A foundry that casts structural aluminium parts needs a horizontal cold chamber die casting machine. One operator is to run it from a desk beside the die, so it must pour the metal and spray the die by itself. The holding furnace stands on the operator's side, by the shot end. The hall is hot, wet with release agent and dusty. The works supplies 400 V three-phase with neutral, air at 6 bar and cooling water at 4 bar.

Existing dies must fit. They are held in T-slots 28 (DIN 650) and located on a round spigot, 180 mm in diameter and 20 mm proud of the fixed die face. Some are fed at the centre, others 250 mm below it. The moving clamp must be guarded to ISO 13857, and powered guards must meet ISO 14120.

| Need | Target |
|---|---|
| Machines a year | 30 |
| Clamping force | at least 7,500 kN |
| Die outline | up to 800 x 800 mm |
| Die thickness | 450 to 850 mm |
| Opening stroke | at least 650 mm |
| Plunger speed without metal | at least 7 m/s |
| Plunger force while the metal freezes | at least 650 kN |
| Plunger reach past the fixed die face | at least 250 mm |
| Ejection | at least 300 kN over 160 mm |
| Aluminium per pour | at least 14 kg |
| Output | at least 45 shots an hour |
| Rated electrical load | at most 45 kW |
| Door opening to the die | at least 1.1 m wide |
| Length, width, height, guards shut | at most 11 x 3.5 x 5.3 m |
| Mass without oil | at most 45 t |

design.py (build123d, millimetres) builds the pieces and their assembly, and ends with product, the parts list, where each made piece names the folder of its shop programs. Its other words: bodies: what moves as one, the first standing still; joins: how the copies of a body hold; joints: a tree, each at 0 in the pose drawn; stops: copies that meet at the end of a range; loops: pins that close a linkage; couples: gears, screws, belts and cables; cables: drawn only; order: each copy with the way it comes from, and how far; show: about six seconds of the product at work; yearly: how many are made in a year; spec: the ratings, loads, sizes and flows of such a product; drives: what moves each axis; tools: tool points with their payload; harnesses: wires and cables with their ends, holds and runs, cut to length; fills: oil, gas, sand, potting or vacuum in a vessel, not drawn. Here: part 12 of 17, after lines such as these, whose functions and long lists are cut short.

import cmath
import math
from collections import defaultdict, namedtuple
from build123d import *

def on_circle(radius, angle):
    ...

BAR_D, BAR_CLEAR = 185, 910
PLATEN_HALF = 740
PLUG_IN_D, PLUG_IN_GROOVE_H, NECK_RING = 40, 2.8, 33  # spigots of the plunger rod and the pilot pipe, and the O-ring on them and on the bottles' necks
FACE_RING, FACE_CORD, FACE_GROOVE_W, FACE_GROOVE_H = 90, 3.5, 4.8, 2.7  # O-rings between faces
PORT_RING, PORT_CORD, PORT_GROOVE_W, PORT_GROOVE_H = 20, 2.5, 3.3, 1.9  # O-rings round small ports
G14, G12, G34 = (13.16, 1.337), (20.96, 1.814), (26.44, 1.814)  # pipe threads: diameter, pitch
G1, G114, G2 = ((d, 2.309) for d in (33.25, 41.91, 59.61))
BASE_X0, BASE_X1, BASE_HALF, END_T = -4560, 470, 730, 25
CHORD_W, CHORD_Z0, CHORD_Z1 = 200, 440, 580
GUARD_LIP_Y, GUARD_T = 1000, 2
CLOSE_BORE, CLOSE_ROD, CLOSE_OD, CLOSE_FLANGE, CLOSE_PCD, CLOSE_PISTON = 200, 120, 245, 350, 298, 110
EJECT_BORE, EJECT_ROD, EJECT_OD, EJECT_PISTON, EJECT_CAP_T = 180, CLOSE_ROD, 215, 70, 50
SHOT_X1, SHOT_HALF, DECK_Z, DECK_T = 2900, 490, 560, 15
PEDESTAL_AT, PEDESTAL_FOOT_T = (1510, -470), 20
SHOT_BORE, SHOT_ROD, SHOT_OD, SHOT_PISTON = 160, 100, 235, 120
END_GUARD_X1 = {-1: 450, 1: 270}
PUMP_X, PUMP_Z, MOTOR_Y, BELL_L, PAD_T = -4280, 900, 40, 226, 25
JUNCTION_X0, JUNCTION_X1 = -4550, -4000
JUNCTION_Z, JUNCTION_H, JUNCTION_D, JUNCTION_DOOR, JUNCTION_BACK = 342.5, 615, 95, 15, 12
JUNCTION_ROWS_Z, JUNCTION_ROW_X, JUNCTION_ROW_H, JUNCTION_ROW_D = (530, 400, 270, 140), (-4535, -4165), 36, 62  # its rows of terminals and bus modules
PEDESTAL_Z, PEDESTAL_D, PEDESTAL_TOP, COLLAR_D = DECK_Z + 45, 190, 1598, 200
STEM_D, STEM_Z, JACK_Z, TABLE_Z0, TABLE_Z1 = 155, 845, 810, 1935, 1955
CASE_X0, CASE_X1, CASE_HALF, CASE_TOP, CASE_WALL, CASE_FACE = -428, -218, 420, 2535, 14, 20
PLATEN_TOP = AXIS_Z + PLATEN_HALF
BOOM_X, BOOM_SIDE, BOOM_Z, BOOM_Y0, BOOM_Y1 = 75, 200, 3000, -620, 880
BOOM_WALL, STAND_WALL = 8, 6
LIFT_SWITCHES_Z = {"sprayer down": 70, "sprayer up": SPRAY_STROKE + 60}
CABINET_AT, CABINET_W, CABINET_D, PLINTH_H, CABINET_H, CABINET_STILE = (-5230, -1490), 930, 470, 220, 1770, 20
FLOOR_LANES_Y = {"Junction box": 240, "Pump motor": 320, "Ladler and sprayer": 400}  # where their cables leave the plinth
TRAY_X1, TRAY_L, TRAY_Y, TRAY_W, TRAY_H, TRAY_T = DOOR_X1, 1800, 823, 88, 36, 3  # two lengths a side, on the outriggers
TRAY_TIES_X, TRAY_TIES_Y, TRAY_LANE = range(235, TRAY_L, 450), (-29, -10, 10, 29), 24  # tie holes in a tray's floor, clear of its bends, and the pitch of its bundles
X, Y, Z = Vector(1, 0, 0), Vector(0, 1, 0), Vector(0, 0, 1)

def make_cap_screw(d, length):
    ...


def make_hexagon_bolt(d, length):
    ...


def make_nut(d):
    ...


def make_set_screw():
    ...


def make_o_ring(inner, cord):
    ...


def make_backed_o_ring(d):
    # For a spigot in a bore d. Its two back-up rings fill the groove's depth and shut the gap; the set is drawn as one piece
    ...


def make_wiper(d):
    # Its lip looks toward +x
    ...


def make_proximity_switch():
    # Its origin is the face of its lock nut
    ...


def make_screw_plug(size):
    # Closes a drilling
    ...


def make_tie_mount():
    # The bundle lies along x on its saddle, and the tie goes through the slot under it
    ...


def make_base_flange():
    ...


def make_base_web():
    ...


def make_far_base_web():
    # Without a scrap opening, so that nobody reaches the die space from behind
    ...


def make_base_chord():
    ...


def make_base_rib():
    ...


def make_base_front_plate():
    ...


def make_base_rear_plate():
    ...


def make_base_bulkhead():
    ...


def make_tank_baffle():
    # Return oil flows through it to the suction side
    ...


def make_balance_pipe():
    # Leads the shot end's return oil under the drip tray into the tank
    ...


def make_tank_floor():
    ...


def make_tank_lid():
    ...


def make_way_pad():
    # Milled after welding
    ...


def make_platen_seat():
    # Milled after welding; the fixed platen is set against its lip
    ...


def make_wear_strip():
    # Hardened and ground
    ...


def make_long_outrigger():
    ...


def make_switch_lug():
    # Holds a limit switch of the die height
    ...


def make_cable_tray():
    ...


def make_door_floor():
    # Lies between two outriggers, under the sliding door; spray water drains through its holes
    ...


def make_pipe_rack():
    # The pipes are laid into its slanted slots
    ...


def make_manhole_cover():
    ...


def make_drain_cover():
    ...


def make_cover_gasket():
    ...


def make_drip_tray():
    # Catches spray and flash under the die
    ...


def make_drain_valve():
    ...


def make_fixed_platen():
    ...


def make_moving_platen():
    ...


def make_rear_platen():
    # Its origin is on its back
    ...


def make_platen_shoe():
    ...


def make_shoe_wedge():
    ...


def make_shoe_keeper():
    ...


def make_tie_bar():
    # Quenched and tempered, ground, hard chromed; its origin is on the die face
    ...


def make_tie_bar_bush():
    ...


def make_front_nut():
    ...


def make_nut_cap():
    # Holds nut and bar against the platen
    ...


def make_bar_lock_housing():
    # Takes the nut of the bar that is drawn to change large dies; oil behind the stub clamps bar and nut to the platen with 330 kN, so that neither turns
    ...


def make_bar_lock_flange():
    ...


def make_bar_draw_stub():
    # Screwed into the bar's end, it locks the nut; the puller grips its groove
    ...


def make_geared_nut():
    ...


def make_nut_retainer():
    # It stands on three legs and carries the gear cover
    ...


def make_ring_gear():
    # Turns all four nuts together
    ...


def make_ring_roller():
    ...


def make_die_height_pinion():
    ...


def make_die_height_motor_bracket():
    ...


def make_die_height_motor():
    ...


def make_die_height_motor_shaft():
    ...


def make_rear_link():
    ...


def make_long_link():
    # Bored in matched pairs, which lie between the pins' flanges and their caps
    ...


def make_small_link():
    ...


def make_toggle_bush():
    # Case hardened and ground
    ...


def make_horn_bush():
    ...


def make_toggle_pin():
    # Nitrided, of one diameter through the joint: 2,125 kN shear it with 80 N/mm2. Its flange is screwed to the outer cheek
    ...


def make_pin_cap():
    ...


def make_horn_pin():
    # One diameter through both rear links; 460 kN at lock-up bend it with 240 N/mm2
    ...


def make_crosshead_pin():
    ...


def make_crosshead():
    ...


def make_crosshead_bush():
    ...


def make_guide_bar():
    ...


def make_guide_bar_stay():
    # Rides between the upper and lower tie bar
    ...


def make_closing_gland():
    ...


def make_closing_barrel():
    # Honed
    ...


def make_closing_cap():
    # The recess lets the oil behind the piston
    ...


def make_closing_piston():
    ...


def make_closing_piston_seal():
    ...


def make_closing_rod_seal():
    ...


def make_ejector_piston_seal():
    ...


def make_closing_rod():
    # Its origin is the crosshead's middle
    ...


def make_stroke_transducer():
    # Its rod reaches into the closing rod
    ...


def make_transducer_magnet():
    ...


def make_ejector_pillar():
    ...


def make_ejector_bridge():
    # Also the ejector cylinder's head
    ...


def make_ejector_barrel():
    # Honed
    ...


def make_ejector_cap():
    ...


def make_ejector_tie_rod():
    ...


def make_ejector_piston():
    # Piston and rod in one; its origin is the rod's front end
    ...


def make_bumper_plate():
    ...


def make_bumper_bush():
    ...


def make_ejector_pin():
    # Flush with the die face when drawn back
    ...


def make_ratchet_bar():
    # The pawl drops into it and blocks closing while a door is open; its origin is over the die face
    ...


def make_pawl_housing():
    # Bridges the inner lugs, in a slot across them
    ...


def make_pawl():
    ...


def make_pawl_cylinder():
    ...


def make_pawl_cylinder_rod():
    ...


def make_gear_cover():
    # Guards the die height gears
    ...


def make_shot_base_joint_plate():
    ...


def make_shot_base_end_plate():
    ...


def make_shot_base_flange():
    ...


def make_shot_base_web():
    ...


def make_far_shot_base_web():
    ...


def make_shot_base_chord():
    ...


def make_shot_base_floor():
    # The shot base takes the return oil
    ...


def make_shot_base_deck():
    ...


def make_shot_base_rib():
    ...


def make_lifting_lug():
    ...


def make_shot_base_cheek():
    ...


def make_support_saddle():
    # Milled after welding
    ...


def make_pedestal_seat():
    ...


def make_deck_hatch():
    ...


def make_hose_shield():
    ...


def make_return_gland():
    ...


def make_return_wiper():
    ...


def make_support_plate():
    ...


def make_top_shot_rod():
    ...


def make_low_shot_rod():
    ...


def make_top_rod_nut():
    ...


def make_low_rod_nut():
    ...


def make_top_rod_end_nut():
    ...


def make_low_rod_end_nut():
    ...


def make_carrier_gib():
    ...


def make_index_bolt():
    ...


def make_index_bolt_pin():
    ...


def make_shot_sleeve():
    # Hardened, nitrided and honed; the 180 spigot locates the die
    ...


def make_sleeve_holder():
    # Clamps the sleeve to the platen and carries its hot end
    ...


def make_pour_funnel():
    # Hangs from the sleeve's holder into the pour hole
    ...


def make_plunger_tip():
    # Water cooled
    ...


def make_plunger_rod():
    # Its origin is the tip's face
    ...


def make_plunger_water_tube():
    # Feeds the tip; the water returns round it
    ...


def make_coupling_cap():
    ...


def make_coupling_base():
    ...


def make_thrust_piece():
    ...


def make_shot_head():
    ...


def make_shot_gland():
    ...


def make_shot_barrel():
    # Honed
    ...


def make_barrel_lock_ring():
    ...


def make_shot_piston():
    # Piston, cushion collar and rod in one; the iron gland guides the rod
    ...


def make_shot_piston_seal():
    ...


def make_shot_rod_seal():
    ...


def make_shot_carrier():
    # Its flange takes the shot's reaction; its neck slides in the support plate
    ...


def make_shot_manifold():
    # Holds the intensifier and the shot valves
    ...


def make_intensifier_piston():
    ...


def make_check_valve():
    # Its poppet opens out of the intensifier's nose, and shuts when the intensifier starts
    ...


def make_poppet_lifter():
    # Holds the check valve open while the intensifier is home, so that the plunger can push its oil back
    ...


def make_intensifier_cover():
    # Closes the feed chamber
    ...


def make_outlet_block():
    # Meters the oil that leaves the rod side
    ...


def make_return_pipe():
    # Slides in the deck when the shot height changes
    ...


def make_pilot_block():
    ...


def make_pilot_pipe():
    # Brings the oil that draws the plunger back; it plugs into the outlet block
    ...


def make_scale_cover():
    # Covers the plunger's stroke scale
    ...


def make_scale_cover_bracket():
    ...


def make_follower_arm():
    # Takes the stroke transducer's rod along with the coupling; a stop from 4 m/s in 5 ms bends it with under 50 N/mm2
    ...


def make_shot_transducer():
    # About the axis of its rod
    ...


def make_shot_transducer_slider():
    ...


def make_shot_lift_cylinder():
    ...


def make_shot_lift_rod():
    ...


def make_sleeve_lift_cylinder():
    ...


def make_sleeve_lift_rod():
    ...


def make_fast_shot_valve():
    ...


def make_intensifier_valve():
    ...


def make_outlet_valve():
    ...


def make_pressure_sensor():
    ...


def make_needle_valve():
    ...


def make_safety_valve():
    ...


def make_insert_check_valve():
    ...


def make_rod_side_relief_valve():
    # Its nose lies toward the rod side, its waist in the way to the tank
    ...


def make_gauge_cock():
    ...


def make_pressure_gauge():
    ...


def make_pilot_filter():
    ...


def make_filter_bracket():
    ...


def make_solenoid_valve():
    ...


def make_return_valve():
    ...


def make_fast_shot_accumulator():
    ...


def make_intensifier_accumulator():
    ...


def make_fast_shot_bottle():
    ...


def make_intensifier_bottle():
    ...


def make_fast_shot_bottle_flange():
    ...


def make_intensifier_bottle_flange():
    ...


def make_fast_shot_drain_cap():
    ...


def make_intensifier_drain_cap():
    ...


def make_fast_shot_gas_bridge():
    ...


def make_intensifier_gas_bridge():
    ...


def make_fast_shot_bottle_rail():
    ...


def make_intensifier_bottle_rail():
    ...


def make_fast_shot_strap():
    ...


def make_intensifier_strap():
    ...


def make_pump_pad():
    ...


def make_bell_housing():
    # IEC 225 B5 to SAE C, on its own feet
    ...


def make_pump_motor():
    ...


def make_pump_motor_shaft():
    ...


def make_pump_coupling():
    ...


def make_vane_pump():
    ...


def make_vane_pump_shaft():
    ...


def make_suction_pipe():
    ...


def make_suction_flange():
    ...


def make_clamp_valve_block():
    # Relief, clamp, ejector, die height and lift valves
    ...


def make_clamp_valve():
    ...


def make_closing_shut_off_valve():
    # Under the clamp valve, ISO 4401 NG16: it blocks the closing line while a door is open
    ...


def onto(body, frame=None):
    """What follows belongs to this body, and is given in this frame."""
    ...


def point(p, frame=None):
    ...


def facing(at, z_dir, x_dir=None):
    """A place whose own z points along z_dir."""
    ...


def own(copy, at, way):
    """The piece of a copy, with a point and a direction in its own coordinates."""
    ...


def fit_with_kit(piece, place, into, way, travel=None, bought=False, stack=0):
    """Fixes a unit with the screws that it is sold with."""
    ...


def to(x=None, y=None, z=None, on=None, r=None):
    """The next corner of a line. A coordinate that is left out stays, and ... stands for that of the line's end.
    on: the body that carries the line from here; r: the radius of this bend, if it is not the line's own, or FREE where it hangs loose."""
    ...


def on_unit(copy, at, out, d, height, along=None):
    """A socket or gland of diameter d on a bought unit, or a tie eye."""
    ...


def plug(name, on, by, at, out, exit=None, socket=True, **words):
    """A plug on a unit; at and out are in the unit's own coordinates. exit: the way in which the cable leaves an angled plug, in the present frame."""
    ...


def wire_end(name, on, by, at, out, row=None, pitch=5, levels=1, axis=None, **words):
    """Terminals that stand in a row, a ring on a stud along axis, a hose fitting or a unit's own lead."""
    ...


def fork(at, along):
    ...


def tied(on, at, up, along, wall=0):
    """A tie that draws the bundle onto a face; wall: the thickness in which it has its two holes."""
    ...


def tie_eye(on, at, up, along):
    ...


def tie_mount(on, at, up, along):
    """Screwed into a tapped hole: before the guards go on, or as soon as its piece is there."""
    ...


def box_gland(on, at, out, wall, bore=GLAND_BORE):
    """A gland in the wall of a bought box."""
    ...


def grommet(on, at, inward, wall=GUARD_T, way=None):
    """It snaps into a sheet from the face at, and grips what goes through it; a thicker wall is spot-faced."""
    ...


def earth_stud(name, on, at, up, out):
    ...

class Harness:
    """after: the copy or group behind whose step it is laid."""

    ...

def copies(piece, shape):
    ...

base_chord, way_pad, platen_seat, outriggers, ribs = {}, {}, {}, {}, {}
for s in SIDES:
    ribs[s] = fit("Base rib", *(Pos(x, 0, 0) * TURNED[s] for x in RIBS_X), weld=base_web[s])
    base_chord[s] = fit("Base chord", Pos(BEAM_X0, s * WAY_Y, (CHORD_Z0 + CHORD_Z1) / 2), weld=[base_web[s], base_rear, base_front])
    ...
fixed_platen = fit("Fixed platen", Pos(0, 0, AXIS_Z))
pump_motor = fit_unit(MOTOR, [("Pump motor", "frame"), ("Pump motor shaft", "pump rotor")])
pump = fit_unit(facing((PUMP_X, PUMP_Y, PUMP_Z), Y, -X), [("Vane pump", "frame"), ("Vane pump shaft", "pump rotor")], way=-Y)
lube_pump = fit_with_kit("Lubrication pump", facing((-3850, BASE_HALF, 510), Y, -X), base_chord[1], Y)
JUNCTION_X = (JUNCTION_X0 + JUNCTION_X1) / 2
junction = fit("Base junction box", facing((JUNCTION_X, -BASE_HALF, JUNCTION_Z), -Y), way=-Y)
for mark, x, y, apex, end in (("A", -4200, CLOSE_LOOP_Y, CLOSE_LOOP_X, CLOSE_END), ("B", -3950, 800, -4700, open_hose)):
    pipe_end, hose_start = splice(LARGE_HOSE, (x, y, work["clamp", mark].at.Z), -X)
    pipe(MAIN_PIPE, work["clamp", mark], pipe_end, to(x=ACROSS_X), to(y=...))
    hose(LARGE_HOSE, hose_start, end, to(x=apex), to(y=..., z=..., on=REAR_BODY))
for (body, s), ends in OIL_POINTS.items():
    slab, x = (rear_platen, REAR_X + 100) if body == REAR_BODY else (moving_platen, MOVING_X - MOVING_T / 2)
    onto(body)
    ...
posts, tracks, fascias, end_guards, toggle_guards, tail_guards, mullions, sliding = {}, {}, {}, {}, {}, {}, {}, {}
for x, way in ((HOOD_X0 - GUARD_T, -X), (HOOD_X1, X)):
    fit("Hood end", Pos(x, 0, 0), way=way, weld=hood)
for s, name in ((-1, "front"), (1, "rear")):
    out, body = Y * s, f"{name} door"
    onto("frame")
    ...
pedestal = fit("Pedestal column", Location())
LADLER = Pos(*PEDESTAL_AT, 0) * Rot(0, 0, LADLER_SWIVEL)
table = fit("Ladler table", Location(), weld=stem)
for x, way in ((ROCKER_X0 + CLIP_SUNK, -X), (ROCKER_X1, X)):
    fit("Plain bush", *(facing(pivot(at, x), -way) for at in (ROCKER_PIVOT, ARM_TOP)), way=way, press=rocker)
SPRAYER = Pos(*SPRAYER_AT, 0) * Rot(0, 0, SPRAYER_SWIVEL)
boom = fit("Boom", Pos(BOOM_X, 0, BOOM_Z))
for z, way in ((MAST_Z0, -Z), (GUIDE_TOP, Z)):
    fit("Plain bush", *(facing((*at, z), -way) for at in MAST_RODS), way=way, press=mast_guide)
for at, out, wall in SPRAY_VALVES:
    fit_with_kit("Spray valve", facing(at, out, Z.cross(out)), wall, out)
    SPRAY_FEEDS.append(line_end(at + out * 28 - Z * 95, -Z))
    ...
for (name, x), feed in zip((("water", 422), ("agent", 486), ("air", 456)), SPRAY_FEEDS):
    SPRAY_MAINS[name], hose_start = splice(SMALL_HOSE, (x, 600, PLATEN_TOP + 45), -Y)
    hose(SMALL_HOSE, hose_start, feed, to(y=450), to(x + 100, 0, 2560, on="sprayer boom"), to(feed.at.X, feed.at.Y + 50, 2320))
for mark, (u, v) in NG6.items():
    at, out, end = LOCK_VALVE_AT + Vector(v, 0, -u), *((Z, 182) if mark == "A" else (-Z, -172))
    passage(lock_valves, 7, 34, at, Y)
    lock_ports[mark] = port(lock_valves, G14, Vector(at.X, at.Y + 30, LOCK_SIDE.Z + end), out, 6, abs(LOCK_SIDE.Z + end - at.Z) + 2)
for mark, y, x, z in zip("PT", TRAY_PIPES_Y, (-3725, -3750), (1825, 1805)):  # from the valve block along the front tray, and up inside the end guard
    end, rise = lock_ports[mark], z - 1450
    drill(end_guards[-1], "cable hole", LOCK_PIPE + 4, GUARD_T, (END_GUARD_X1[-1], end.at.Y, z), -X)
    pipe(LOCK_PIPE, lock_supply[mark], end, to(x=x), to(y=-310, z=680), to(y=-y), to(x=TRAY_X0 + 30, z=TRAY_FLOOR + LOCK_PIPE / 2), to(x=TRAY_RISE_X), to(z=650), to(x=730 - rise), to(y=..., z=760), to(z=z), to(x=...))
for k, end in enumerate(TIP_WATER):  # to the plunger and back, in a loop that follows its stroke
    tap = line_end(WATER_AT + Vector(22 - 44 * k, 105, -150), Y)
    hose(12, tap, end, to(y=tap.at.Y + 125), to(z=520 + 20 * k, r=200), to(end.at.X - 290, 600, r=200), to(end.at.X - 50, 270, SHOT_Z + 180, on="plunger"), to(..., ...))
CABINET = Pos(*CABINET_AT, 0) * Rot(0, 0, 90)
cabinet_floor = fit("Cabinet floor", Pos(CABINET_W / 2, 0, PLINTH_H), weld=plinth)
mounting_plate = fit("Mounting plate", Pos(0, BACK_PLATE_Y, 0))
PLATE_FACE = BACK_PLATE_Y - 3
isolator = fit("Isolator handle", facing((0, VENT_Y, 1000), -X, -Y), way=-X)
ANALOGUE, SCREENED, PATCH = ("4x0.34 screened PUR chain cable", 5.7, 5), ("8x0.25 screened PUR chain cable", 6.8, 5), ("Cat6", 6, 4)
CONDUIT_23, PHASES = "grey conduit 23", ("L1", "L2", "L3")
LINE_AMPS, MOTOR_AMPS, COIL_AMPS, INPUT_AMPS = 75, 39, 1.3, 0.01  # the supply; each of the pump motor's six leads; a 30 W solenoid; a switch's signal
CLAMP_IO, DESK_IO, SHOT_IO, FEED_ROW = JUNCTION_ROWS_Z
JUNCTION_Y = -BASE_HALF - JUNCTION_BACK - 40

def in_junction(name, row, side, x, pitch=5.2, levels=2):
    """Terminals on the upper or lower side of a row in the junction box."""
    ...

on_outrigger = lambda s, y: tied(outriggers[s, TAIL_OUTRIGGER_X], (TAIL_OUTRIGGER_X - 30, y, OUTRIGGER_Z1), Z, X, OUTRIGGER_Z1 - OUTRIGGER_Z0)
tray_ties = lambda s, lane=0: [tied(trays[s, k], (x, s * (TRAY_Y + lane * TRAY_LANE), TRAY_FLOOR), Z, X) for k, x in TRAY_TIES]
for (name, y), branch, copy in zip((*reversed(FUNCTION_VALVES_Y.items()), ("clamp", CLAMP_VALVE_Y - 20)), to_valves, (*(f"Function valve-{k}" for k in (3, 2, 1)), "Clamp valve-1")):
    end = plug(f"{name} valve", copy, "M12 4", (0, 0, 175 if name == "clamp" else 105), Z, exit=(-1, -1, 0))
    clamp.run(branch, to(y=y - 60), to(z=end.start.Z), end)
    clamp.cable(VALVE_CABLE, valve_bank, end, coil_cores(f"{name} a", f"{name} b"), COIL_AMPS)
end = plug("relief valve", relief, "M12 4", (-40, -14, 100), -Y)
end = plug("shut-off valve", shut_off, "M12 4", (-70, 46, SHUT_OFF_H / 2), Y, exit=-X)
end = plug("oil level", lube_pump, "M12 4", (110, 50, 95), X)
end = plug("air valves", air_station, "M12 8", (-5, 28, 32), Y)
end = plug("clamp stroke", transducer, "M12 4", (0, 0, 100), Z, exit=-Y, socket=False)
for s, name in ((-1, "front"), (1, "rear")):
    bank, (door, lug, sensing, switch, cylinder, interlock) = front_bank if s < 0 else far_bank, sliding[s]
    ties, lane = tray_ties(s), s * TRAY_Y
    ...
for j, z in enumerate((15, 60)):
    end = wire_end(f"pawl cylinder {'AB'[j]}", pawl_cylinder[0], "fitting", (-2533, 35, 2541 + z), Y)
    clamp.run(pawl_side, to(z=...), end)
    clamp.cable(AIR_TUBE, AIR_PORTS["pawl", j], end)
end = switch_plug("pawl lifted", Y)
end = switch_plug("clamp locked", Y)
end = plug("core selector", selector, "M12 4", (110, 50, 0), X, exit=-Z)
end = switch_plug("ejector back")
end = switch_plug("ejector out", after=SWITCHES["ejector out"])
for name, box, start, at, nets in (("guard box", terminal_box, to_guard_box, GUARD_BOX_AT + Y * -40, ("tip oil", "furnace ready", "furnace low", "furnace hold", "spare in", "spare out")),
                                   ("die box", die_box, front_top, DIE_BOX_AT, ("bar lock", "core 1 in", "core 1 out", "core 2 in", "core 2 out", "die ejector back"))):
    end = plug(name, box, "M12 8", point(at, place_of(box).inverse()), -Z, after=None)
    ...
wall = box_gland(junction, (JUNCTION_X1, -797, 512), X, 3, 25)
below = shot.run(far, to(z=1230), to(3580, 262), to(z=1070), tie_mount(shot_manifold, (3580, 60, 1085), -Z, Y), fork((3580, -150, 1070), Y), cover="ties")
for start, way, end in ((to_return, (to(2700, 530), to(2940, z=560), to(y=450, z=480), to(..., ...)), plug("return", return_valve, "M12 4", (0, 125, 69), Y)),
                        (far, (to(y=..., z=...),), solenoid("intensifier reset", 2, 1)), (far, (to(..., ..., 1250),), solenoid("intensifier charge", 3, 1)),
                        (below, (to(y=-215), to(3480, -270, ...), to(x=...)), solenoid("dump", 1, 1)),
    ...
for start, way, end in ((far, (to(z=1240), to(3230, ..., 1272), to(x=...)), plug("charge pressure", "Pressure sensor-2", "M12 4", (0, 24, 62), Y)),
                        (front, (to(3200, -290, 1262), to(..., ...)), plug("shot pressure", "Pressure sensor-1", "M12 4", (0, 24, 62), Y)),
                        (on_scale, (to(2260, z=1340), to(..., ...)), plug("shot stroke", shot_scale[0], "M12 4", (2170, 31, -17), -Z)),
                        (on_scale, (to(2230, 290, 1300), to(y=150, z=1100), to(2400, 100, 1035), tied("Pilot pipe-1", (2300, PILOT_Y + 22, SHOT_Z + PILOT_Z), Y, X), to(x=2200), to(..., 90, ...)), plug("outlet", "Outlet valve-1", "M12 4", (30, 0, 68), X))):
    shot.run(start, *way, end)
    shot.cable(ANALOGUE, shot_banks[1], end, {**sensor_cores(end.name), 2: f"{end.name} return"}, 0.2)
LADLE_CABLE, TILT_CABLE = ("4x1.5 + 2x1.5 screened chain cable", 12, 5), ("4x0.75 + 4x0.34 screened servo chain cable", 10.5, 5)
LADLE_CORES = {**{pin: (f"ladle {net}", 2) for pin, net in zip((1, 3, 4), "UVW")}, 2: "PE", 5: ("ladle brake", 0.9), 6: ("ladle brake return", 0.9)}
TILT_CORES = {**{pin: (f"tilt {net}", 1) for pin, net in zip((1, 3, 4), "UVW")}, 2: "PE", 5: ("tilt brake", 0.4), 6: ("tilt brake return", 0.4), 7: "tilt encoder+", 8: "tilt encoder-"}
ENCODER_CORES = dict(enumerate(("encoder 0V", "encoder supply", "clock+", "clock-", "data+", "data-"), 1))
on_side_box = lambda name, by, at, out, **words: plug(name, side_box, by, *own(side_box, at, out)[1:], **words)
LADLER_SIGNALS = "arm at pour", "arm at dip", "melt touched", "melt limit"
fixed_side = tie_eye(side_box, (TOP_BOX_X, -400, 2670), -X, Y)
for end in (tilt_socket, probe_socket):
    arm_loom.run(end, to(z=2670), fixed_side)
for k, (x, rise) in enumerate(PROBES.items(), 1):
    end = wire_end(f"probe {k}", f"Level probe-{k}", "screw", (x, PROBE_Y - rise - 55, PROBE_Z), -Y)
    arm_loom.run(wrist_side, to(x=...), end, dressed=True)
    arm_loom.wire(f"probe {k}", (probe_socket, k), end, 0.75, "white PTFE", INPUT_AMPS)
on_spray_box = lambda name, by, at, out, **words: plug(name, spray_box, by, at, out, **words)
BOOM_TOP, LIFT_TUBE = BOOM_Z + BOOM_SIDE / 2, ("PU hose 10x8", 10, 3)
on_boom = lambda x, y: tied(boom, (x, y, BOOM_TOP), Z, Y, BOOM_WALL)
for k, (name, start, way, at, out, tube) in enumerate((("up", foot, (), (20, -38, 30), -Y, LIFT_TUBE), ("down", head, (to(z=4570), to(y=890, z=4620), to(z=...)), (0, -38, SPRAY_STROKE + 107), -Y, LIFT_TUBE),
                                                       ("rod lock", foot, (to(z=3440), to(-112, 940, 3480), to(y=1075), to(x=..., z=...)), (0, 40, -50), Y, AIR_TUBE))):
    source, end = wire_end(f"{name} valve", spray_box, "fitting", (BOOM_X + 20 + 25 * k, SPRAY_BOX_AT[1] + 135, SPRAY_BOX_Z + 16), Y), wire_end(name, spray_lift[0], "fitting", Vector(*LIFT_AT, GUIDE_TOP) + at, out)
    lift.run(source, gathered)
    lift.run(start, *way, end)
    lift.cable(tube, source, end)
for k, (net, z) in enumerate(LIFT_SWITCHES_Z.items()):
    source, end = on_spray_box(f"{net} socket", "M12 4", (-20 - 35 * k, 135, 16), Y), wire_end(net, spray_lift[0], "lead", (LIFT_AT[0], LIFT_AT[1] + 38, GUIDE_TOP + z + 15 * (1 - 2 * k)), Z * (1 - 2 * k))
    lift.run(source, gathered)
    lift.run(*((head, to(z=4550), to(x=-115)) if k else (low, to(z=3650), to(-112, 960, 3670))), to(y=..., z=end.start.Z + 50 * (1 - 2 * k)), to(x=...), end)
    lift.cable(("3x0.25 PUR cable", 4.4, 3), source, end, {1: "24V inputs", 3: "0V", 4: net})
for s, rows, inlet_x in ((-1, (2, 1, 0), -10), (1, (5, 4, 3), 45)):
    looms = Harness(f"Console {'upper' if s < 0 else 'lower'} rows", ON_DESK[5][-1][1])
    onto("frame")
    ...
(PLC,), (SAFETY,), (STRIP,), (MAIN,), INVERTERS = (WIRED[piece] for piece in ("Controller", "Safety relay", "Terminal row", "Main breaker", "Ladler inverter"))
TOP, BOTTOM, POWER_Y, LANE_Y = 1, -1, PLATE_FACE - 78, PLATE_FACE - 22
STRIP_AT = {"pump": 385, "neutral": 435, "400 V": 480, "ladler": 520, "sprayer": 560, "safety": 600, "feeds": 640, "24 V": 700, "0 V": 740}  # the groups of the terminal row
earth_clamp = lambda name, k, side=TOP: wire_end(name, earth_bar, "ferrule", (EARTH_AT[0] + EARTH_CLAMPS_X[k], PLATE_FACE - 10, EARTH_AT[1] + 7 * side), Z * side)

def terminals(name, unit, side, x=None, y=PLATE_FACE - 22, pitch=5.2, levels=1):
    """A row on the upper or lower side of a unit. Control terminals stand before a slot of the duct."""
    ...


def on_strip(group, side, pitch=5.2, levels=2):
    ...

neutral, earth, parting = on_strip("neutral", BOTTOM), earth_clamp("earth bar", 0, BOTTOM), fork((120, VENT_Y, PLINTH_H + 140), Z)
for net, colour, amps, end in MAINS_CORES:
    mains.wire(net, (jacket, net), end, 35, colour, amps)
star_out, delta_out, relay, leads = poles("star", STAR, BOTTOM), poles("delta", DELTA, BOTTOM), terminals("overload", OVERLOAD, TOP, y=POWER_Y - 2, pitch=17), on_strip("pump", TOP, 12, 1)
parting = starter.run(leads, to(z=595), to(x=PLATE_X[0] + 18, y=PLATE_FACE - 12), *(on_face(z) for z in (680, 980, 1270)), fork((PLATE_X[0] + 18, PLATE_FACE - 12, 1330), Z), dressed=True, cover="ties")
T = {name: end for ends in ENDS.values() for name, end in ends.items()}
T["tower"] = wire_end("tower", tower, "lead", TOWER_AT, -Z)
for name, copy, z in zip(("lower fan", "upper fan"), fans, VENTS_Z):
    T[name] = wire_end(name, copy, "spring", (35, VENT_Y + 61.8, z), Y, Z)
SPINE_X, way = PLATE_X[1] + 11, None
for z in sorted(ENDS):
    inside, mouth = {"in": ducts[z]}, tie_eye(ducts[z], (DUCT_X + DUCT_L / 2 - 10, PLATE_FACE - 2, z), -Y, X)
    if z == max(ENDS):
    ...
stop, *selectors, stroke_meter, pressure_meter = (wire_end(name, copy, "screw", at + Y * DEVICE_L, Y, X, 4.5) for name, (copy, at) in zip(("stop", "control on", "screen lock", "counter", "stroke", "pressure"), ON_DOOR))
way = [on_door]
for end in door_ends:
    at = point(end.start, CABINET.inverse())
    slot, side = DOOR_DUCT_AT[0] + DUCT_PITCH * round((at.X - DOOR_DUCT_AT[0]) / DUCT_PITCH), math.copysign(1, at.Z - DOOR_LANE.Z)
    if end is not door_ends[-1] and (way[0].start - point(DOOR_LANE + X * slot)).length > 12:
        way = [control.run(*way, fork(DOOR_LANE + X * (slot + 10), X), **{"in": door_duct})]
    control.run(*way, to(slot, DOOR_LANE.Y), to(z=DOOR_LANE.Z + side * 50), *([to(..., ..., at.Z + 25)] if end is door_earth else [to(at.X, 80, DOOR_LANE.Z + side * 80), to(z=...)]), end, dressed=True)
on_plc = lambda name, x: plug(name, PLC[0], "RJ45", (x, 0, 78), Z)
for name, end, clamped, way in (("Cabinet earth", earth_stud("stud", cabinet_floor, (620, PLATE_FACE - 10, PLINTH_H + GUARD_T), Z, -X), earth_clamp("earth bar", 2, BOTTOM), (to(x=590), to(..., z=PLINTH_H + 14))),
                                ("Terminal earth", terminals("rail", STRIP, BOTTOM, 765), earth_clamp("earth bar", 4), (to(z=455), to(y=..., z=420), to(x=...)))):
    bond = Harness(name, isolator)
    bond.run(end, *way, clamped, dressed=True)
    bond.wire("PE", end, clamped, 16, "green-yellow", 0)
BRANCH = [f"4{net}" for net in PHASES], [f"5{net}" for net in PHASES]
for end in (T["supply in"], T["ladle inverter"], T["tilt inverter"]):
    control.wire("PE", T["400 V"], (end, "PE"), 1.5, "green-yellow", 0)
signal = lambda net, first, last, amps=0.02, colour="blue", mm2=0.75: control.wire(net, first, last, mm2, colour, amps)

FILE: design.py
# Safety: each channel of the stops runs through the door's button and on to the console's; the guards' come from the junction box
for channel, out, back, contact, guard_out, guard_back in (("A", "S11", "S12", "1", "S31", "S32"), ("B", "S21", "S22", "2", "S41", "S42")):
    signal(f"stop {channel}1", (T["relay inputs"], out), (stop, contact + "1"))
    signal(f"stop {channel}2", (stop, contact + "2"), T["safety"])
    for net, pin in ((f"stop {channel}3", back), (f"guards {channel}1", guard_out), (f"guards {channel}2", guard_back)):
        signal(net, (T["relay inputs"], pin), T["safety"])
for net, contact, amps in (("24V valves", "1", 6), ("24V closing", "2", 3)):  # the stops cut all valves, and the guards the closing and the shot
    signal(f"{net} fused", T["24 V"], (T["relay outputs"], contact + "3"), amps, mm2=1.5)
    signal(net, (T["relay outputs"], contact + "4"), T["feeds"], amps, mm2=1.5)
signal("24V valves", (T["relay outputs"], "14"), (T["starter outputs"], "2L+"), 2, mm2=1.5)
for pin, out in (("STO1", "34"), ("STO2", "44")):
    signal(pin, (T["relay outputs"], out), (T["ladle inverter"], pin))
    signal(pin, (T["ladle inverter"], pin), (T["tilt inverter"], pin))
signal("0V", T["0 V"], (T["ladle inverter"], "COM"), colour="white")
signal("0V", (T["ladle inverter"], "COM"), (T["tilt inverter"], "COM"), colour="white")
signal("safety reset", T["starter outputs"], (T["relay outputs"], "S34"))
signal("safety on", (T["relay inputs"], "Y32"), T["door inputs"])
# The star and delta coils each run through the other's break contact, and the line coil through the overload relay's
for name, through, marks in (("star", "delta coil", ("21", "22")), ("delta", "star coil", ("21", "22")), ("line", "trip", ("95", "96"))):
    signal(f"{name} on", T["starter outputs"], (T[through], marks[0]), 0.4)
    signal(f"{name} coil", (T[through], marks[1]), (T[f"{name} coil"], "A1"), 0.4)
for first, last in zip((T["0 V"], (T["line coil"], "A2"), (T["delta coil"], "A2")), ("line", "delta", "star")):
    signal("0V", first, (T[f"{last} coil"], "A2"), 0.8, "white")
for pin, (net, end) in enumerate((("red light", T["starter outputs"]), ("green light", T["starter outputs"]), ("0V", T["0 V"])), 1):
    signal(net, end, (T["tower"], pin), 0.1, "white" if net == "0V" else "blue", 0.5)
for before, selector_end in zip((T["24 V"], *((end, "13") for end in selectors)), selectors):
    signal("24V inputs", before, (selector_end, "13"))
    for mark, pin in (("I", "14"), ("II", "22")):
        signal(f"{selector_end.name} {mark}", (selector_end, pin), T["door inputs"])
for end in (stroke_meter, pressure_meter):
    signal(f"{end.name} reading", T["door inputs"], (end, "IN"))
SPRAYER_INPUTS, SPRAYER_OUTPUTS = tuple(LIFT_SWITCHES_Z), ("lift down", "rod lock", "advance", "retract", "spray water", "spray agent", "spray air")
for nets, end, group, amps in ((LADLER_SIGNALS, "robot inputs", "ladler", 0.02), (SPRAYER_INPUTS, "robot inputs", "sprayer", 0.02), (SPRAYER_OUTPUTS, "sprayer outputs", "sprayer", 0.3), (["oiler on"], "sprayer outputs", "400 V", 0.05)):
    for net in nets:
        signal(net, T[end], T[group], amps)

for net, source, group, mm2, amps in (("24V inputs", "24 V", "feeds", 2.5, 4), ("24V inputs", "24 V", "ladler", 0.75, 0.2), ("24V valves", "feeds", "sprayer", 1.5, 1.5),
                                      ("0V", "0 V", "feeds", 2.5, 13), ("0V", "0 V", "ladler", 0.75, 0.2), ("0V", "0 V", "sprayer", 1.5, 1.5)):
    signal(net, T[source], T[group], amps, "white" if net == "0V" else "blue", mm2)


# From the cabinet to the machine: through grommets in its floor, out at the side of its plinth, and over the shop's floor
onto("frame")


def from_cabinet(name, x, y, d):
    """A harness with its grommet, and its way as far as the side of the plinth."""
    onto("frame", CABINET)
    entry, lane = grommet(cabinet_floor, (x, y, PLINTH_H + GUARD_T), -Z), FLOOR_LANES_Y[name]
    way = [point(at) for at in ((x, y, d / 2 + 1), (x + 200, lane, d / 2 + 1), (CABINET_W + 60, lane, d / 2 + 1))]
    return Harness(name, isolator), entry, [entry, *(to(*at) for at in way)]


on_rear_plate = lambda y: tie_mount("Base rear plate-1", (BASE_X0, y, 530), -X, Z)
over_cooler = lambda y: (to(y=y - 750), to(-5150 - (y - 275), y), to(x=-4830), to(z=400), to(BASE_X0 - 25, z=470))
pump, entry, way = from_cabinet("Pump motor", STRIP_AT["pump"], 340, 26.4)
leads = on_strip("pump", BOTTOM, 12, 1)
pump.run(entry, leads)
onto("frame")
MOTOR_GLAND = Vector(PUMP_X - 105, MOTOR_Y + 235, PUMP_Z + 285)
on_unit(pump_motor[0], MOTOR_GLAND, -X, 54, 30)
motor_box = wire_end("motor", pump_motor[0], "lead", MOTOR_GLAND - X * 30, -X)
pump.run(*way, *over_cooler(MOTOR_Y + 235), on_rear_plate(MOTOR_Y + 235), to(z=700), to(PUMP_X - 246, z=800), tie_eye(pump_motor[0], (PUMP_X - 222, MOTOR_Y + 235, PUMP_Z), -X, Z), to(z=...), motor_box)
pump.cable(("7x16 cable H07RN-F", 26.4, 3), leads, motor_box, {net: net for net in ("U1", "V1", "W1", "W2", "U2", "V2", "PE")}, MOTOR_AMPS)

# 24 V, safety circuits, bus and the machine's earth, to the junction box
feed, entry, way = from_cabinet("Junction box", 680, 260, 31)
parting = feed.run(entry, fork((680, 275, 300), (0, 0.3, 1)))
supplies, safety, bond, bus = on_strip("feeds", BOTTOM, 6.2, 1), on_strip("safety", BOTTOM), earth_clamp("earth bar", 5, BOTTOM), on_plc("machine port", 110)
for end in (supplies, safety):
    feed.run(parting, to(..., ..., 420), end)
feed.run(parting, to(..., ..., 320), bond)
feed.run(parting, to(740, 360, 450), to(z=690), *(tied(mounting_plate, (740, PLATE_FACE, z), -Y, Z, 3) for z in (790, 900)), to(y=350, z=1000), to(..., 300, 1080), to(z=...), bus)
onto("frame")
wall = box_gland(junction, (JUNCTION_X0, JUNCTION_Y, 60), -X, 3)
feed.run(*way, to(y=-400), to(x=-5000), to(-4850, JUNCTION_Y), to(-4680, z=...), wall, cover=CONDUIT_23)
landed = [in_junction(name, FEED_ROW, -1, JUNCTION_ROW_X[0] + x, pitch) for name, x, pitch in (("box earth", 100, 12), ("box supplies", 170, 6.2), ("box safety", 240, 5.2))]
box_bus = plug("box bus", junction, "RJ45", *own(junction, (JUNCTION_ROW_X[0] + 320, JUNCTION_Y, FEED_ROW - JUNCTION_ROW_H / 2), -Z)[1:])
feed.comb([wall], (*landed, box_bus), (0, JUNCTION_Y, 60), X, 45)
feed.cable(("5x2.5 cable", 11.2, 3), supplies, landed[1], {1: ("24V inputs", 4), 2: ("24V valves", 6), 3: ("24V closing", 3), 4: ("0V", 13), 5: "PE"})
feed.cable(("8x0.5 cable", 8, 3), safety, landed[2], dict(enumerate((f"{net} {channel}{k}" for channel in "AB" for net, k in (("stop", 2), ("stop", 3), ("guards", 1), ("guards", 2))), 1)))
feed.cable(PATCH, bus, box_bus)
feed.wire("PE", bond, landed[0], 16, "green-yellow", 0)
on_unit(junction, (JUNCTION_X0, JUNCTION_Y, 260), -X, 14, 12)  # its earth boss
bond, ends = Harness("Base earth", junction), (earth_stud("base", "Base rear plate-1", (BASE_X0, -660, 160), -X, -Y), wire_end("box", junction, "ring M6", (JUNCTION_X0 - 12, JUNCTION_Y, 260), -Z, axis=-X))
bond.run(ends[0], to(y=-695), to(BASE_X0 - 7, -725), to(y=...), ends[1], dressed=True)
bond.wire("PE", *ends, 16, "green-yellow", 0)

# Ladler, sprayer and oiler: the first two in the far tray, beside the clamp's trunk. The motors' cables are screened, and go straight to their inverters
drives, entry, way = from_cabinet("Ladler and sprayer", 560, 345, 29)
parting = drives.run(entry, fork((560, 345, 290), Z))
high = drives.run(parting, fork((560, 345, 580), Z), cover="ties")
outputs = [terminals(name, INVERTERS[k], BOTTOM, INVERTERS[k][1], y, 7.6) for name, k, y in (("ladle output", 0, 355), ("tilt output", 1, 355), ("encoder input", 0, 320))]
for end in outputs:
    drives.run(high, end)
groups = {group: on_strip(group, BOTTOM) for group in ("400 V", "ladler", "sprayer")}
for end in groups.values():
    drives.run(parting, end)
onto("frame")
to_oiler = drives.run(*way, *over_cooler(390), on_rear_plate(390), to(z=660), to(-4450, 500, 665), to(-4330, 640, 610), fork((-4220, 640, 606), X), cover="spiral")
end = plug("oiler", lube_pump, "M12 power 3", (110, 50, 40), X)
drives.run(to_oiler, to(-4160), to(-4100, 680, 635), to(y=745), to(y=..., z=...), end)
drives.cable(("3x1.5 PUR cable", 7.5, 3), groups["400 V"], end, {1: "oiler L", 2: "N", 3: "PE"}, 0.5)
wall = grommet(end_guards[1], (END_GUARD_X1[1], TRAY_Y - 15, 680), -X)
parting = drives.run(to_oiler, tie_mount(base_chord[1], (-4080, 640, CHORD_Z1), Z, X), to(-3900), tie_mount(base_chord[1], (-3790, 690, CHORD_Z1), Z, (1, 1, 0)), to(-3690, TRAY_Y - TRAY_LANE), on_outrigger(1, TRAY_Y - TRAY_LANE - 4), *tray_ties(1, -1), to(x=40), to(160, ..., ...), wall, fork((300, TRAY_Y - 15, 680), X), cover="spiral")
on_platen = lambda z: tie_mount(fixed_platen, (325, PLATEN_HALF, z), Y, Z)
on_deck = lambda x, y, along: tie_mount("Shot base deck-1", (x, y, DECK_Z), Z, along)
BEHIND = Vector(*on_circle(1, 150))
on_pedestal = lambda z: tie_mount(pedestal, Vector(*PEDESTAL_AT, z) + BEHIND * PEDESTAL_D / 2, BEHIND, Z)
below = drives.run(parting, to(400, 850), to(600, 780, 650), to(650, 420, 585), on_deck(880, 140, (1, -1, 0)), on_deck(1150, -180, (1, -1, 0)), to(1330, -360, 640), to(..., ..., 760), on_pedestal(960), on_pedestal(1450), cover="spiral")
onto("frame", LADLER)
below = drives.run(below, to(z=1600), to(-210, 130, 1700), to(-130, 60, 1850), tied(table, (-150, 220, TABLE_Z0), -Z, Y, TABLE_Z1 - TABLE_Z0), to(-135, 466), fork((-135, 466, 2020), Z), cover="spiral")  # with slack for the centre shot
for kind, source, by, x, z, cores in ((LADLE_CABLE, outputs[0], "M23 6", -175, 2190, LADLE_CORES), (TILT_CABLE, outputs[1], "M23 8", -95, 2190, TILT_CORES), (SCREENED, outputs[2], "M12 8", -135, 2130, ENCODER_CORES),
                                      (SCREENED, groups["ladler"], "M12 8", -135, 2270, dict(enumerate(("24V inputs", "0V", *LADLER_SIGNALS), 1)))):
    end = on_side_box(f"side box {len(drives.cables)}", by, (x, CASE_HALF, z), Y, exit=-Z)
    drives.run(below, *([to(y=490, z=2130)] if z > 2200 else []), end)
    drives.cable(kind, source, end, cores)
onto("frame")
fixed_side = drives.run(parting, to(x=370), to(z=800), to(325, 765, 920), on_platen(1100), on_platen(1880), to(z=PLATEN_TOP + 20), to(y=600), tie_mount(fixed_platen, (270, 520, PLATEN_TOP), Z, (1, 1, 0)), cover="spiral")
onto("sprayer boom", SPRAYER)
boom_side = tied(boom, (BOOM_X - BOOM_SIDE / 2, 480, BOOM_Z - 50), -X, Z, BOOM_WALL)
onto("sprayer boom")
drives.run(fixed_side, to(100, 350, 2280), to(-40, 120, 2400), to(60, 250, 2620), to(200, 380, 2720), boom_side, cover="spiral")
onto("sprayer boom", SPRAYER)
parting = drives.run(boom_side, to(z=BOOM_TOP + 15), to(5, 380), on_boom(5, 280), on_boom(5, -60), cover="spiral")
SPRAYER_CORES = dict(enumerate((("24V valves", 1.5), ("0V", 1.5), *SPRAYER_INPUTS, *((net, 0.3) for net in SPRAYER_OUTPUTS), "PE"), 1))
for kind, group, by, x, cores in ((("4x1.5 PUR chain cable", 8.5, 3), "400 V", "M12 power 4", -105, {**dict(enumerate(BRANCH[1], 1)), 4: "PE"}), (("12x0.75 PUR chain cable", 10, 3), "sprayer", "M23 12", -145, SPRAYER_CORES)):
    end = on_spray_box(f"spray box {group}", by, (x, 135, 60), Y)
    drives.run(parting, end)
    drives.cable(kind, groups[group], end, cores, 0.6 if group == "400 V" else INPUT_AMPS)

onto("frame")
fit_with_kit("Junction box door", facing((JUNCTION_X, -BASE_HALF - JUNCTION_D, JUNCTION_Z), -Y), junction, -Y, bought=True)


if __name__ == "__main__":
    assembly = Compound(children=[
        *copies("Base flange", make_base_flange()),  # Base flange
        *copies("Base rear plate", make_base_rear_plate()),  # Base rear plate
        *copies("Base front plate", make_base_front_plate()),  # Base front plate
        *copies("Base web", make_base_web()),  # Base web
        *copies("Far base web", make_far_base_web()),  # Far base web
        *copies("Tank floor", make_tank_floor()),  # Tank floor
        *copies("Base bulkhead", make_base_bulkhead()),  # Base bulkhead
        *copies("Tank baffle", make_tank_baffle()),  # Tank baffle
        *copies("Balance pipe", make_balance_pipe()),  # Balance pipe
        *copies("Base rib", make_base_rib()),  # Base rib
        *copies("Base chord", make_base_chord()),  # Base chord
        *copies("Way pad", make_way_pad()),  # Way pad
        *copies("Platen seat", make_platen_seat()),  # Platen seat
        *copies("Long outrigger", make_long_outrigger()),  # Long outrigger
        *copies("Switch lug", make_switch_lug()),  # Switch lug
        *copies("Cable tray", make_cable_tray()),  # Cable tray
        *copies("Door floor", make_door_floor()),  # Door floor
        *copies("Pipe rack", make_pipe_rack()),  # Pipe rack
        *copies("Tie mount", make_tie_mount()),  # Tie mount
        *copies("Tank lid", make_tank_lid()),  # Tank lid
        *copies("Pump pad", make_pump_pad()),  # Pump pad
        *copies("Wear strip", make_wear_strip()),  # Wear strip
        *copies("Screw M8x20", make_cap_screw(8, 20)),  # Screw M8x20
        *copies("Manhole cover", make_manhole_cover()),  # Manhole cover
        *copies("Screw M10x30", make_cap_screw(10, 30)),  # Screw M10x30
        *copies("Screw M24x100", make_cap_screw(24, 100)),  # Screw M24x100
        *copies("Screw M20x90", make_cap_screw(20, 90)),  # Screw M20x90
        *copies("Bolt M24x200", make_hexagon_bolt(24, 200)),  # Bolt M24x200
        *copies("Screw M20x60", make_cap_screw(20, 60)),  # Screw M20x60
        *copies("Drain cover", make_drain_cover()),  # Drain cover
        *copies("Cover gasket", make_cover_gasket()),  # Cover gasket
        *copies("Drain valve", make_drain_valve()),  # Drain valve

        *copies("Drip tray", make_drip_tray()),  # Drip tray
        *copies("Fixed platen", make_fixed_platen()),  # Fixed platen
        *copies("Moving platen", make_moving_platen()),  # Moving platen
        *copies("Platen shoe", make_platen_shoe()),  # Platen shoe
        *copies("Shoe wedge", make_shoe_wedge()),  # Shoe wedge
        *copies("Shoe keeper", make_shoe_keeper()),  # Shoe keeper
        *copies("Tie bar bush", make_tie_bar_bush()),  # Tie bar bush
        *copies("Toggle bush", make_toggle_bush()),  # Toggle bush
        *copies("Ejector pillar", make_ejector_pillar()),  # Ejector pillar
        *copies("Ejector bridge", make_ejector_bridge()),  # Ejector bridge
        *copies("Ejector piston", make_ejector_piston()),  # Ejector piston
        *copies("Ejector piston seal", make_ejector_piston_seal()),  # Ejector piston seal
        *copies("Bumper plate", make_bumper_plate()),  # Bumper plate
        *copies("Screw M16x60", make_cap_screw(16, 60)),  # Screw M16x60
        *copies("Bumper bush", make_bumper_bush()),  # Bumper bush
        *copies("Ejector pin", make_ejector_pin()),  # Ejector pin
        *copies("Ejector barrel", make_ejector_barrel()),  # Ejector barrel
        *copies("Ejector cap", make_ejector_cap()),  # Ejector cap
        *copies("Ejector tie rod", make_ejector_tie_rod()),  # Ejector tie rod
        *copies("Nut M24", make_nut(24)),  # Nut M24
        *copies("Rear platen", make_rear_platen()),  # Rear platen
        *copies("Guide bar", make_guide_bar()),  # Guide bar
        *copies("Closing gland", make_closing_gland()),  # Closing gland
        *copies("Closing rod seal", make_closing_rod_seal()),  # Closing rod seal
        *copies("Set screw", make_set_screw()),  # Set screw
        *copies("Proximity switch", make_proximity_switch()),  # Proximity switch
        *copies("Screw plug", make_screw_plug(G12)),  # Screw plug
        *copies("Large screw plug", make_screw_plug(G2)),  # Large screw plug
        *copies("Tie bar wiper", make_wiper(BAR_D)),  # Tie bar wiper
        *copies("Rod wiper", make_wiper(CLOSE_ROD)),  # Rod wiper
        *copies("Face O-ring", make_o_ring(FACE_RING, FACE_CORD)),  # Face O-ring
        *copies("Port O-ring", make_o_ring(PORT_RING, PORT_CORD)),  # Port O-ring
        *copies("Ejector O-ring", make_backed_o_ring(EJECT_BORE)),  # Ejector O-ring
        *copies("Closing O-ring", make_backed_o_ring(CLOSE_BORE)),  # Closing O-ring
        *copies("Stroke transducer", make_stroke_transducer()),  # Stroke transducer
        *copies("Transducer magnet", make_transducer_magnet()),  # Transducer magnet
        *copies("Closing rod", make_closing_rod()),  # Closing rod
        *copies("Closing piston", make_closing_piston()),  # Closing piston
        *copies("Closing piston seal", make_closing_piston_seal()),  # Closing piston seal
        *copies("Closing barrel", make_closing_barrel()),  # Closing barrel
        *copies("Closing cap", make_closing_cap()),  # Closing cap
        *copies("Crosshead", make_crosshead()),  # Crosshead
        *copies("Crosshead bush", make_crosshead_bush()),  # Crosshead bush
        *copies("Small link", make_small_link()),  # Small link
        *copies("Horn bush", make_horn_bush()),  # Horn bush
        *copies("Crosshead pin", make_crosshead_pin()),  # Crosshead pin
        *copies("Rear link", make_rear_link()),  # Rear link
        *copies("Long link", make_long_link()),  # Long link
        *copies("Toggle pin", make_toggle_pin()),  # Toggle pin
        *copies("Screw M12x30", make_cap_screw(12, 30)),  # Screw M12x30
        *copies("Pin cap", make_pin_cap()),  # Pin cap
        *copies("Horn pin", make_horn_pin()),  # Horn pin
        *copies("Screw M16x40", make_cap_screw(16, 40)),  # Screw M16x40
        *copies("Guide bar stay", make_guide_bar_stay()),  # Guide bar stay
        *copies("Tie bar", make_tie_bar()),  # Tie bar
        *copies("Front nut", make_front_nut()),  # Front nut
        *copies("Nut cap", make_nut_cap()),  # Nut cap
        *copies("Screw M20x200", make_cap_screw(20, 200)),  # Screw M20x200
        *copies("Bar draw stub", make_bar_draw_stub()),  # Bar draw stub
        *copies("Bar lock housing", make_bar_lock_housing()),  # Bar lock housing
        *copies("Bar lock flange", make_bar_lock_flange()),  # Bar lock flange
        *copies("Ring gear", make_ring_gear()),  # Ring gear
        *copies("Ring roller", make_ring_roller()),  # Ring roller
        *copies("Geared nut", make_geared_nut()),  # Geared nut
        *copies("Nut retainer", make_nut_retainer()),  # Nut retainer
        *copies("Die height motor bracket", make_die_height_motor_bracket()),  # Die height motor bracket
        *copies("Die height motor", make_die_height_motor()),  # Die height motor
        *copies("Die height motor shaft", make_die_height_motor_shaft()),  # Die height motor shaft
        *copies("Die height pinion", make_die_height_pinion()),  # Die height pinion
        *copies("Gear cover", make_gear_cover()),  # Gear cover

        *copies("Pawl housing", make_pawl_housing()),  # Pawl housing
        *copies("Pawl cylinder", make_pawl_cylinder()),  # Pawl cylinder
        *copies("Pawl cylinder rod", make_pawl_cylinder_rod()),  # Pawl cylinder rod
        *copies("Pawl", make_pawl()),  # Pawl
        *copies("Ratchet bar", make_ratchet_bar()),  # Ratchet bar
        *copies("Shot base joint plate", make_shot_base_joint_plate()),  # Shot base joint plate
        *copies("Shot base flange", make_shot_base_flange()),  # Shot base flange
        *copies("Shot base end plate", make_shot_base_end_plate()),  # Shot base end plate
        *copies("Shot base web", make_shot_base_web()),  # Shot base web
        *copies("Far shot base web", make_far_shot_base_web()),  # Far shot base web
        *copies("Shot base floor", make_shot_base_floor()),  # Shot base floor
        *copies("Shot base rib", make_shot_base_rib()),  # Shot base rib
        *copies("Lifting lug", make_lifting_lug()),  # Lifting lug
        *copies("Shot base chord", make_shot_base_chord()),  # Shot base chord
        *copies("Shot base deck", make_shot_base_deck()),  # Shot base deck
        *copies("Shot base cheek", make_shot_base_cheek()),  # Shot base cheek
        *copies("Support saddle", make_support_saddle()),  # Support saddle
        *copies("Pedestal seat", make_pedestal_seat()),  # Pedestal seat
        *copies("Bolt M24x160", make_hexagon_bolt(24, 160)),  # Bolt M24x160
        *copies("Deck hatch", make_deck_hatch()),  # Deck hatch
        *copies("Hose shield", make_hose_shield()),  # Hose shield
        *copies("Return gland", make_return_gland()),  # Return gland
        *copies("Return wiper", make_return_wiper()),  # Return wiper
        *copies("Sleeve lift cylinder", make_sleeve_lift_cylinder()),  # Sleeve lift cylinder
        *copies("Sleeve lift rod", make_sleeve_lift_rod()),  # Sleeve lift rod
        *copies("Shot sleeve", make_shot_sleeve()),  # Shot sleeve
        *copies("Sleeve holder", make_sleeve_holder()),  # Sleeve holder
        *copies("Pour funnel", make_pour_funnel()),  # Pour funnel
        *copies("Top shot rod", make_top_shot_rod()),  # Top shot rod
        *copies("Top rod nut", make_top_rod_nut()),  # Top rod nut
        *copies("Low shot rod", make_low_shot_rod()),  # Low shot rod
        *copies("Low rod nut", make_low_rod_nut()),  # Low rod nut
        *copies("Support plate", make_support_plate()),  # Support plate
        *copies("Top rod end nut", make_top_rod_end_nut()),  # Top rod end nut
        *copies("Low rod end nut", make_low_rod_end_nut()),  # Low rod end nut
        *copies("Shot lift cylinder", make_shot_lift_cylinder()),  # Shot lift cylinder
        *copies("Shot lift rod", make_shot_lift_rod()),  # Shot lift rod
        *copies("Return pipe", make_return_pipe()),  # Return pipe
        *copies("Shot carrier", make_shot_carrier()),  # Shot carrier
        *copies("Shot barrel", make_shot_barrel()),  # Shot barrel
        *copies("Barrel lock ring", make_barrel_lock_ring()),  # Barrel lock ring
        *copies("Shot piston", make_shot_piston()),  # Shot piston
        *copies("Shot piston seal", make_shot_piston_seal()),  # Shot piston seal
        *copies("Shot head", make_shot_head()),  # Shot head
        *copies("Shot gland", make_shot_gland()),  # Shot gland
        *copies("Shot rod seal", make_shot_rod_seal()),  # Shot rod seal
        *copies("Shot O-ring", make_backed_o_ring(SHOT_BORE)),  # Shot O-ring
        *copies("Neck O-ring", make_o_ring(NECK_RING, FACE_CORD)),  # Neck O-ring
        *copies("Shot rod wiper", make_wiper(SHOT_ROD)),  # Shot rod wiper
        *copies("Outlet block", make_outlet_block()),  # Outlet block
        *copies("Outlet valve", make_outlet_valve()),  # Outlet valve
        *copies("Rod side relief valve", make_rod_side_relief_valve()),  # Rod side relief valve
        *copies("Screw M12x50", make_cap_screw(12, 50)),  # Screw M12x50
        *copies("Pilot pipe", make_pilot_pipe()),  # Pilot pipe
        *copies("Pilot block", make_pilot_block()),  # Pilot block
        *copies("Screw M12x110", make_cap_screw(12, 110)),  # Screw M12x110
        *copies("Shot manifold", make_shot_manifold()),  # Shot manifold
        *copies("Screw M30x260", make_cap_screw(30, 260)),  # Screw M30x260
        *copies("Intensifier piston", make_intensifier_piston()),  # Intensifier piston
        *copies("Check valve", make_check_valve()),  # Check valve
        *copies("Intensifier cover", make_intensifier_cover()),  # Intensifier cover
        *copies("Carrier gib", make_carrier_gib()),  # Carrier gib
        *copies("Index bolt", make_index_bolt()),  # Index bolt
        *copies("Index bolt pin", make_index_bolt_pin()),  # Index bolt pin
        *copies("Plunger rod", make_plunger_rod()),  # Plunger rod
        *copies("Plunger water tube", make_plunger_water_tube()),  # Plunger water tube
        *copies("Plunger tip", make_plunger_tip()),  # Plunger tip
        *copies("Coupling base", make_coupling_base()),  # Coupling base
        *copies("Thrust piece", make_thrust_piece()),  # Thrust piece
        *copies("Coupling cap", make_coupling_cap()),  # Coupling cap
        *copies("Scale cover bracket", make_scale_cover_bracket()),  # Scale cover bracket
        *copies("Scale cover", make_scale_cover()),  # Scale cover
        *copies("Follower arm", make_follower_arm()),  # Follower arm
        *copies("Shot transducer", make_shot_transducer()),  # Shot transducer
        *copies("Shot transducer slider", make_shot_transducer_slider()),  # Shot transducer slider
        *copies("Fast shot valve", make_fast_shot_valve()),  # Fast shot valve
        *copies("Intensifier valve", make_intensifier_valve()),  # Intensifier valve
        *copies("Pressure sensor", make_pressure_sensor()),  # Pressure sensor
        *copies("Needle valve", make_needle_valve()),  # Needle valve
        *copies("Insert check valve", make_insert_check_valve()),  # Insert check valve
        *copies("Safety valve", make_safety_valve()),  # Safety valve
        *copies("Poppet lifter", make_poppet_lifter()),  # Poppet lifter
        *copies("Gauge cock", make_gauge_cock()),  # Gauge cock
        *copies("Pressure gauge", make_pressure_gauge()),  # Pressure gauge
        *copies("Solenoid valve", make_solenoid_valve()),  # Solenoid valve
        *copies("Filter bracket", make_filter_bracket()),  # Filter bracket
        *copies("Pilot filter", make_pilot_filter()),  # Pilot filter
        *copies("Fast shot accumulator", make_fast_shot_accumulator()),  # Fast shot accumulator
        *copies("Fast shot gas bridge", make_fast_shot_gas_bridge()),  # Fast shot gas bridge
        *copies("Fast shot bottle rail", make_fast_shot_bottle_rail()),  # Fast shot bottle rail
        *copies("Fast shot bottle", make_fast_shot_bottle()),  # Fast shot bottle
        *copies("Fast shot bottle flange", make_fast_shot_bottle_flange()),  # Fast shot bottle flange
        *copies("Fast shot drain cap", make_fast_shot_drain_cap()),  # Fast shot drain cap
        *copies("Fast shot strap", make_fast_shot_strap()),  # Fast shot strap
        *copies("Nut M10", make_nut(10)),  # Nut M10
        *copies("Intensifier accumulator", make_intensifier_accumulator()),  # Intensifier accumulator
        *copies("Intensifier gas bridge", make_intensifier_gas_bridge()),  # Intensifier gas bridge
        *copies("Intensifier bottle rail", make_intensifier_bottle_rail()),  # Intensifier bottle rail
        *copies("Intensifier bottle", make_intensifier_bottle()),  # Intensifier bottle
        *copies("Intensifier bottle flange", make_intensifier_bottle_flange()),  # Intensifier bottle flange
        *copies("Intensifier drain cap", make_intensifier_drain_cap()),  # Intensifier drain cap
        *copies("Intensifier strap", make_intensifier_strap()),  # Intensifier strap
        *copies("Return valve", make_return_valve()),  # Return valve
        *copies("Suction pipe", make_suction_pipe()),  # Suction pipe
        *copies("Suction flange", make_suction_flange()),  # Suction flange
        *copies("Bell housing", make_bell_housing()),  # Bell housing
        *copies("Pump motor", make_pump_motor()),  # Pump motor
        *copies("Pump motor shaft", make_pump_motor_shaft()),  # Pump motor shaft
        *copies("Pump coupling", make_pump_coupling()),  # Pump coupling
        *copies("Vane pump", make_vane_pump()),  # Vane pump
        *copies("Vane pump shaft", make_vane_pump_shaft()),  # Vane pump shaft
        *copies("Clamp valve block", make_clamp_valve_block()),  # Clamp valve block
        *copies("Clamp valve", make_clamp_valve()),  # Clamp valve
        *copies("Closing shut-off valve", make_closing_shut_off_valve()),  # Closing shut-off valve
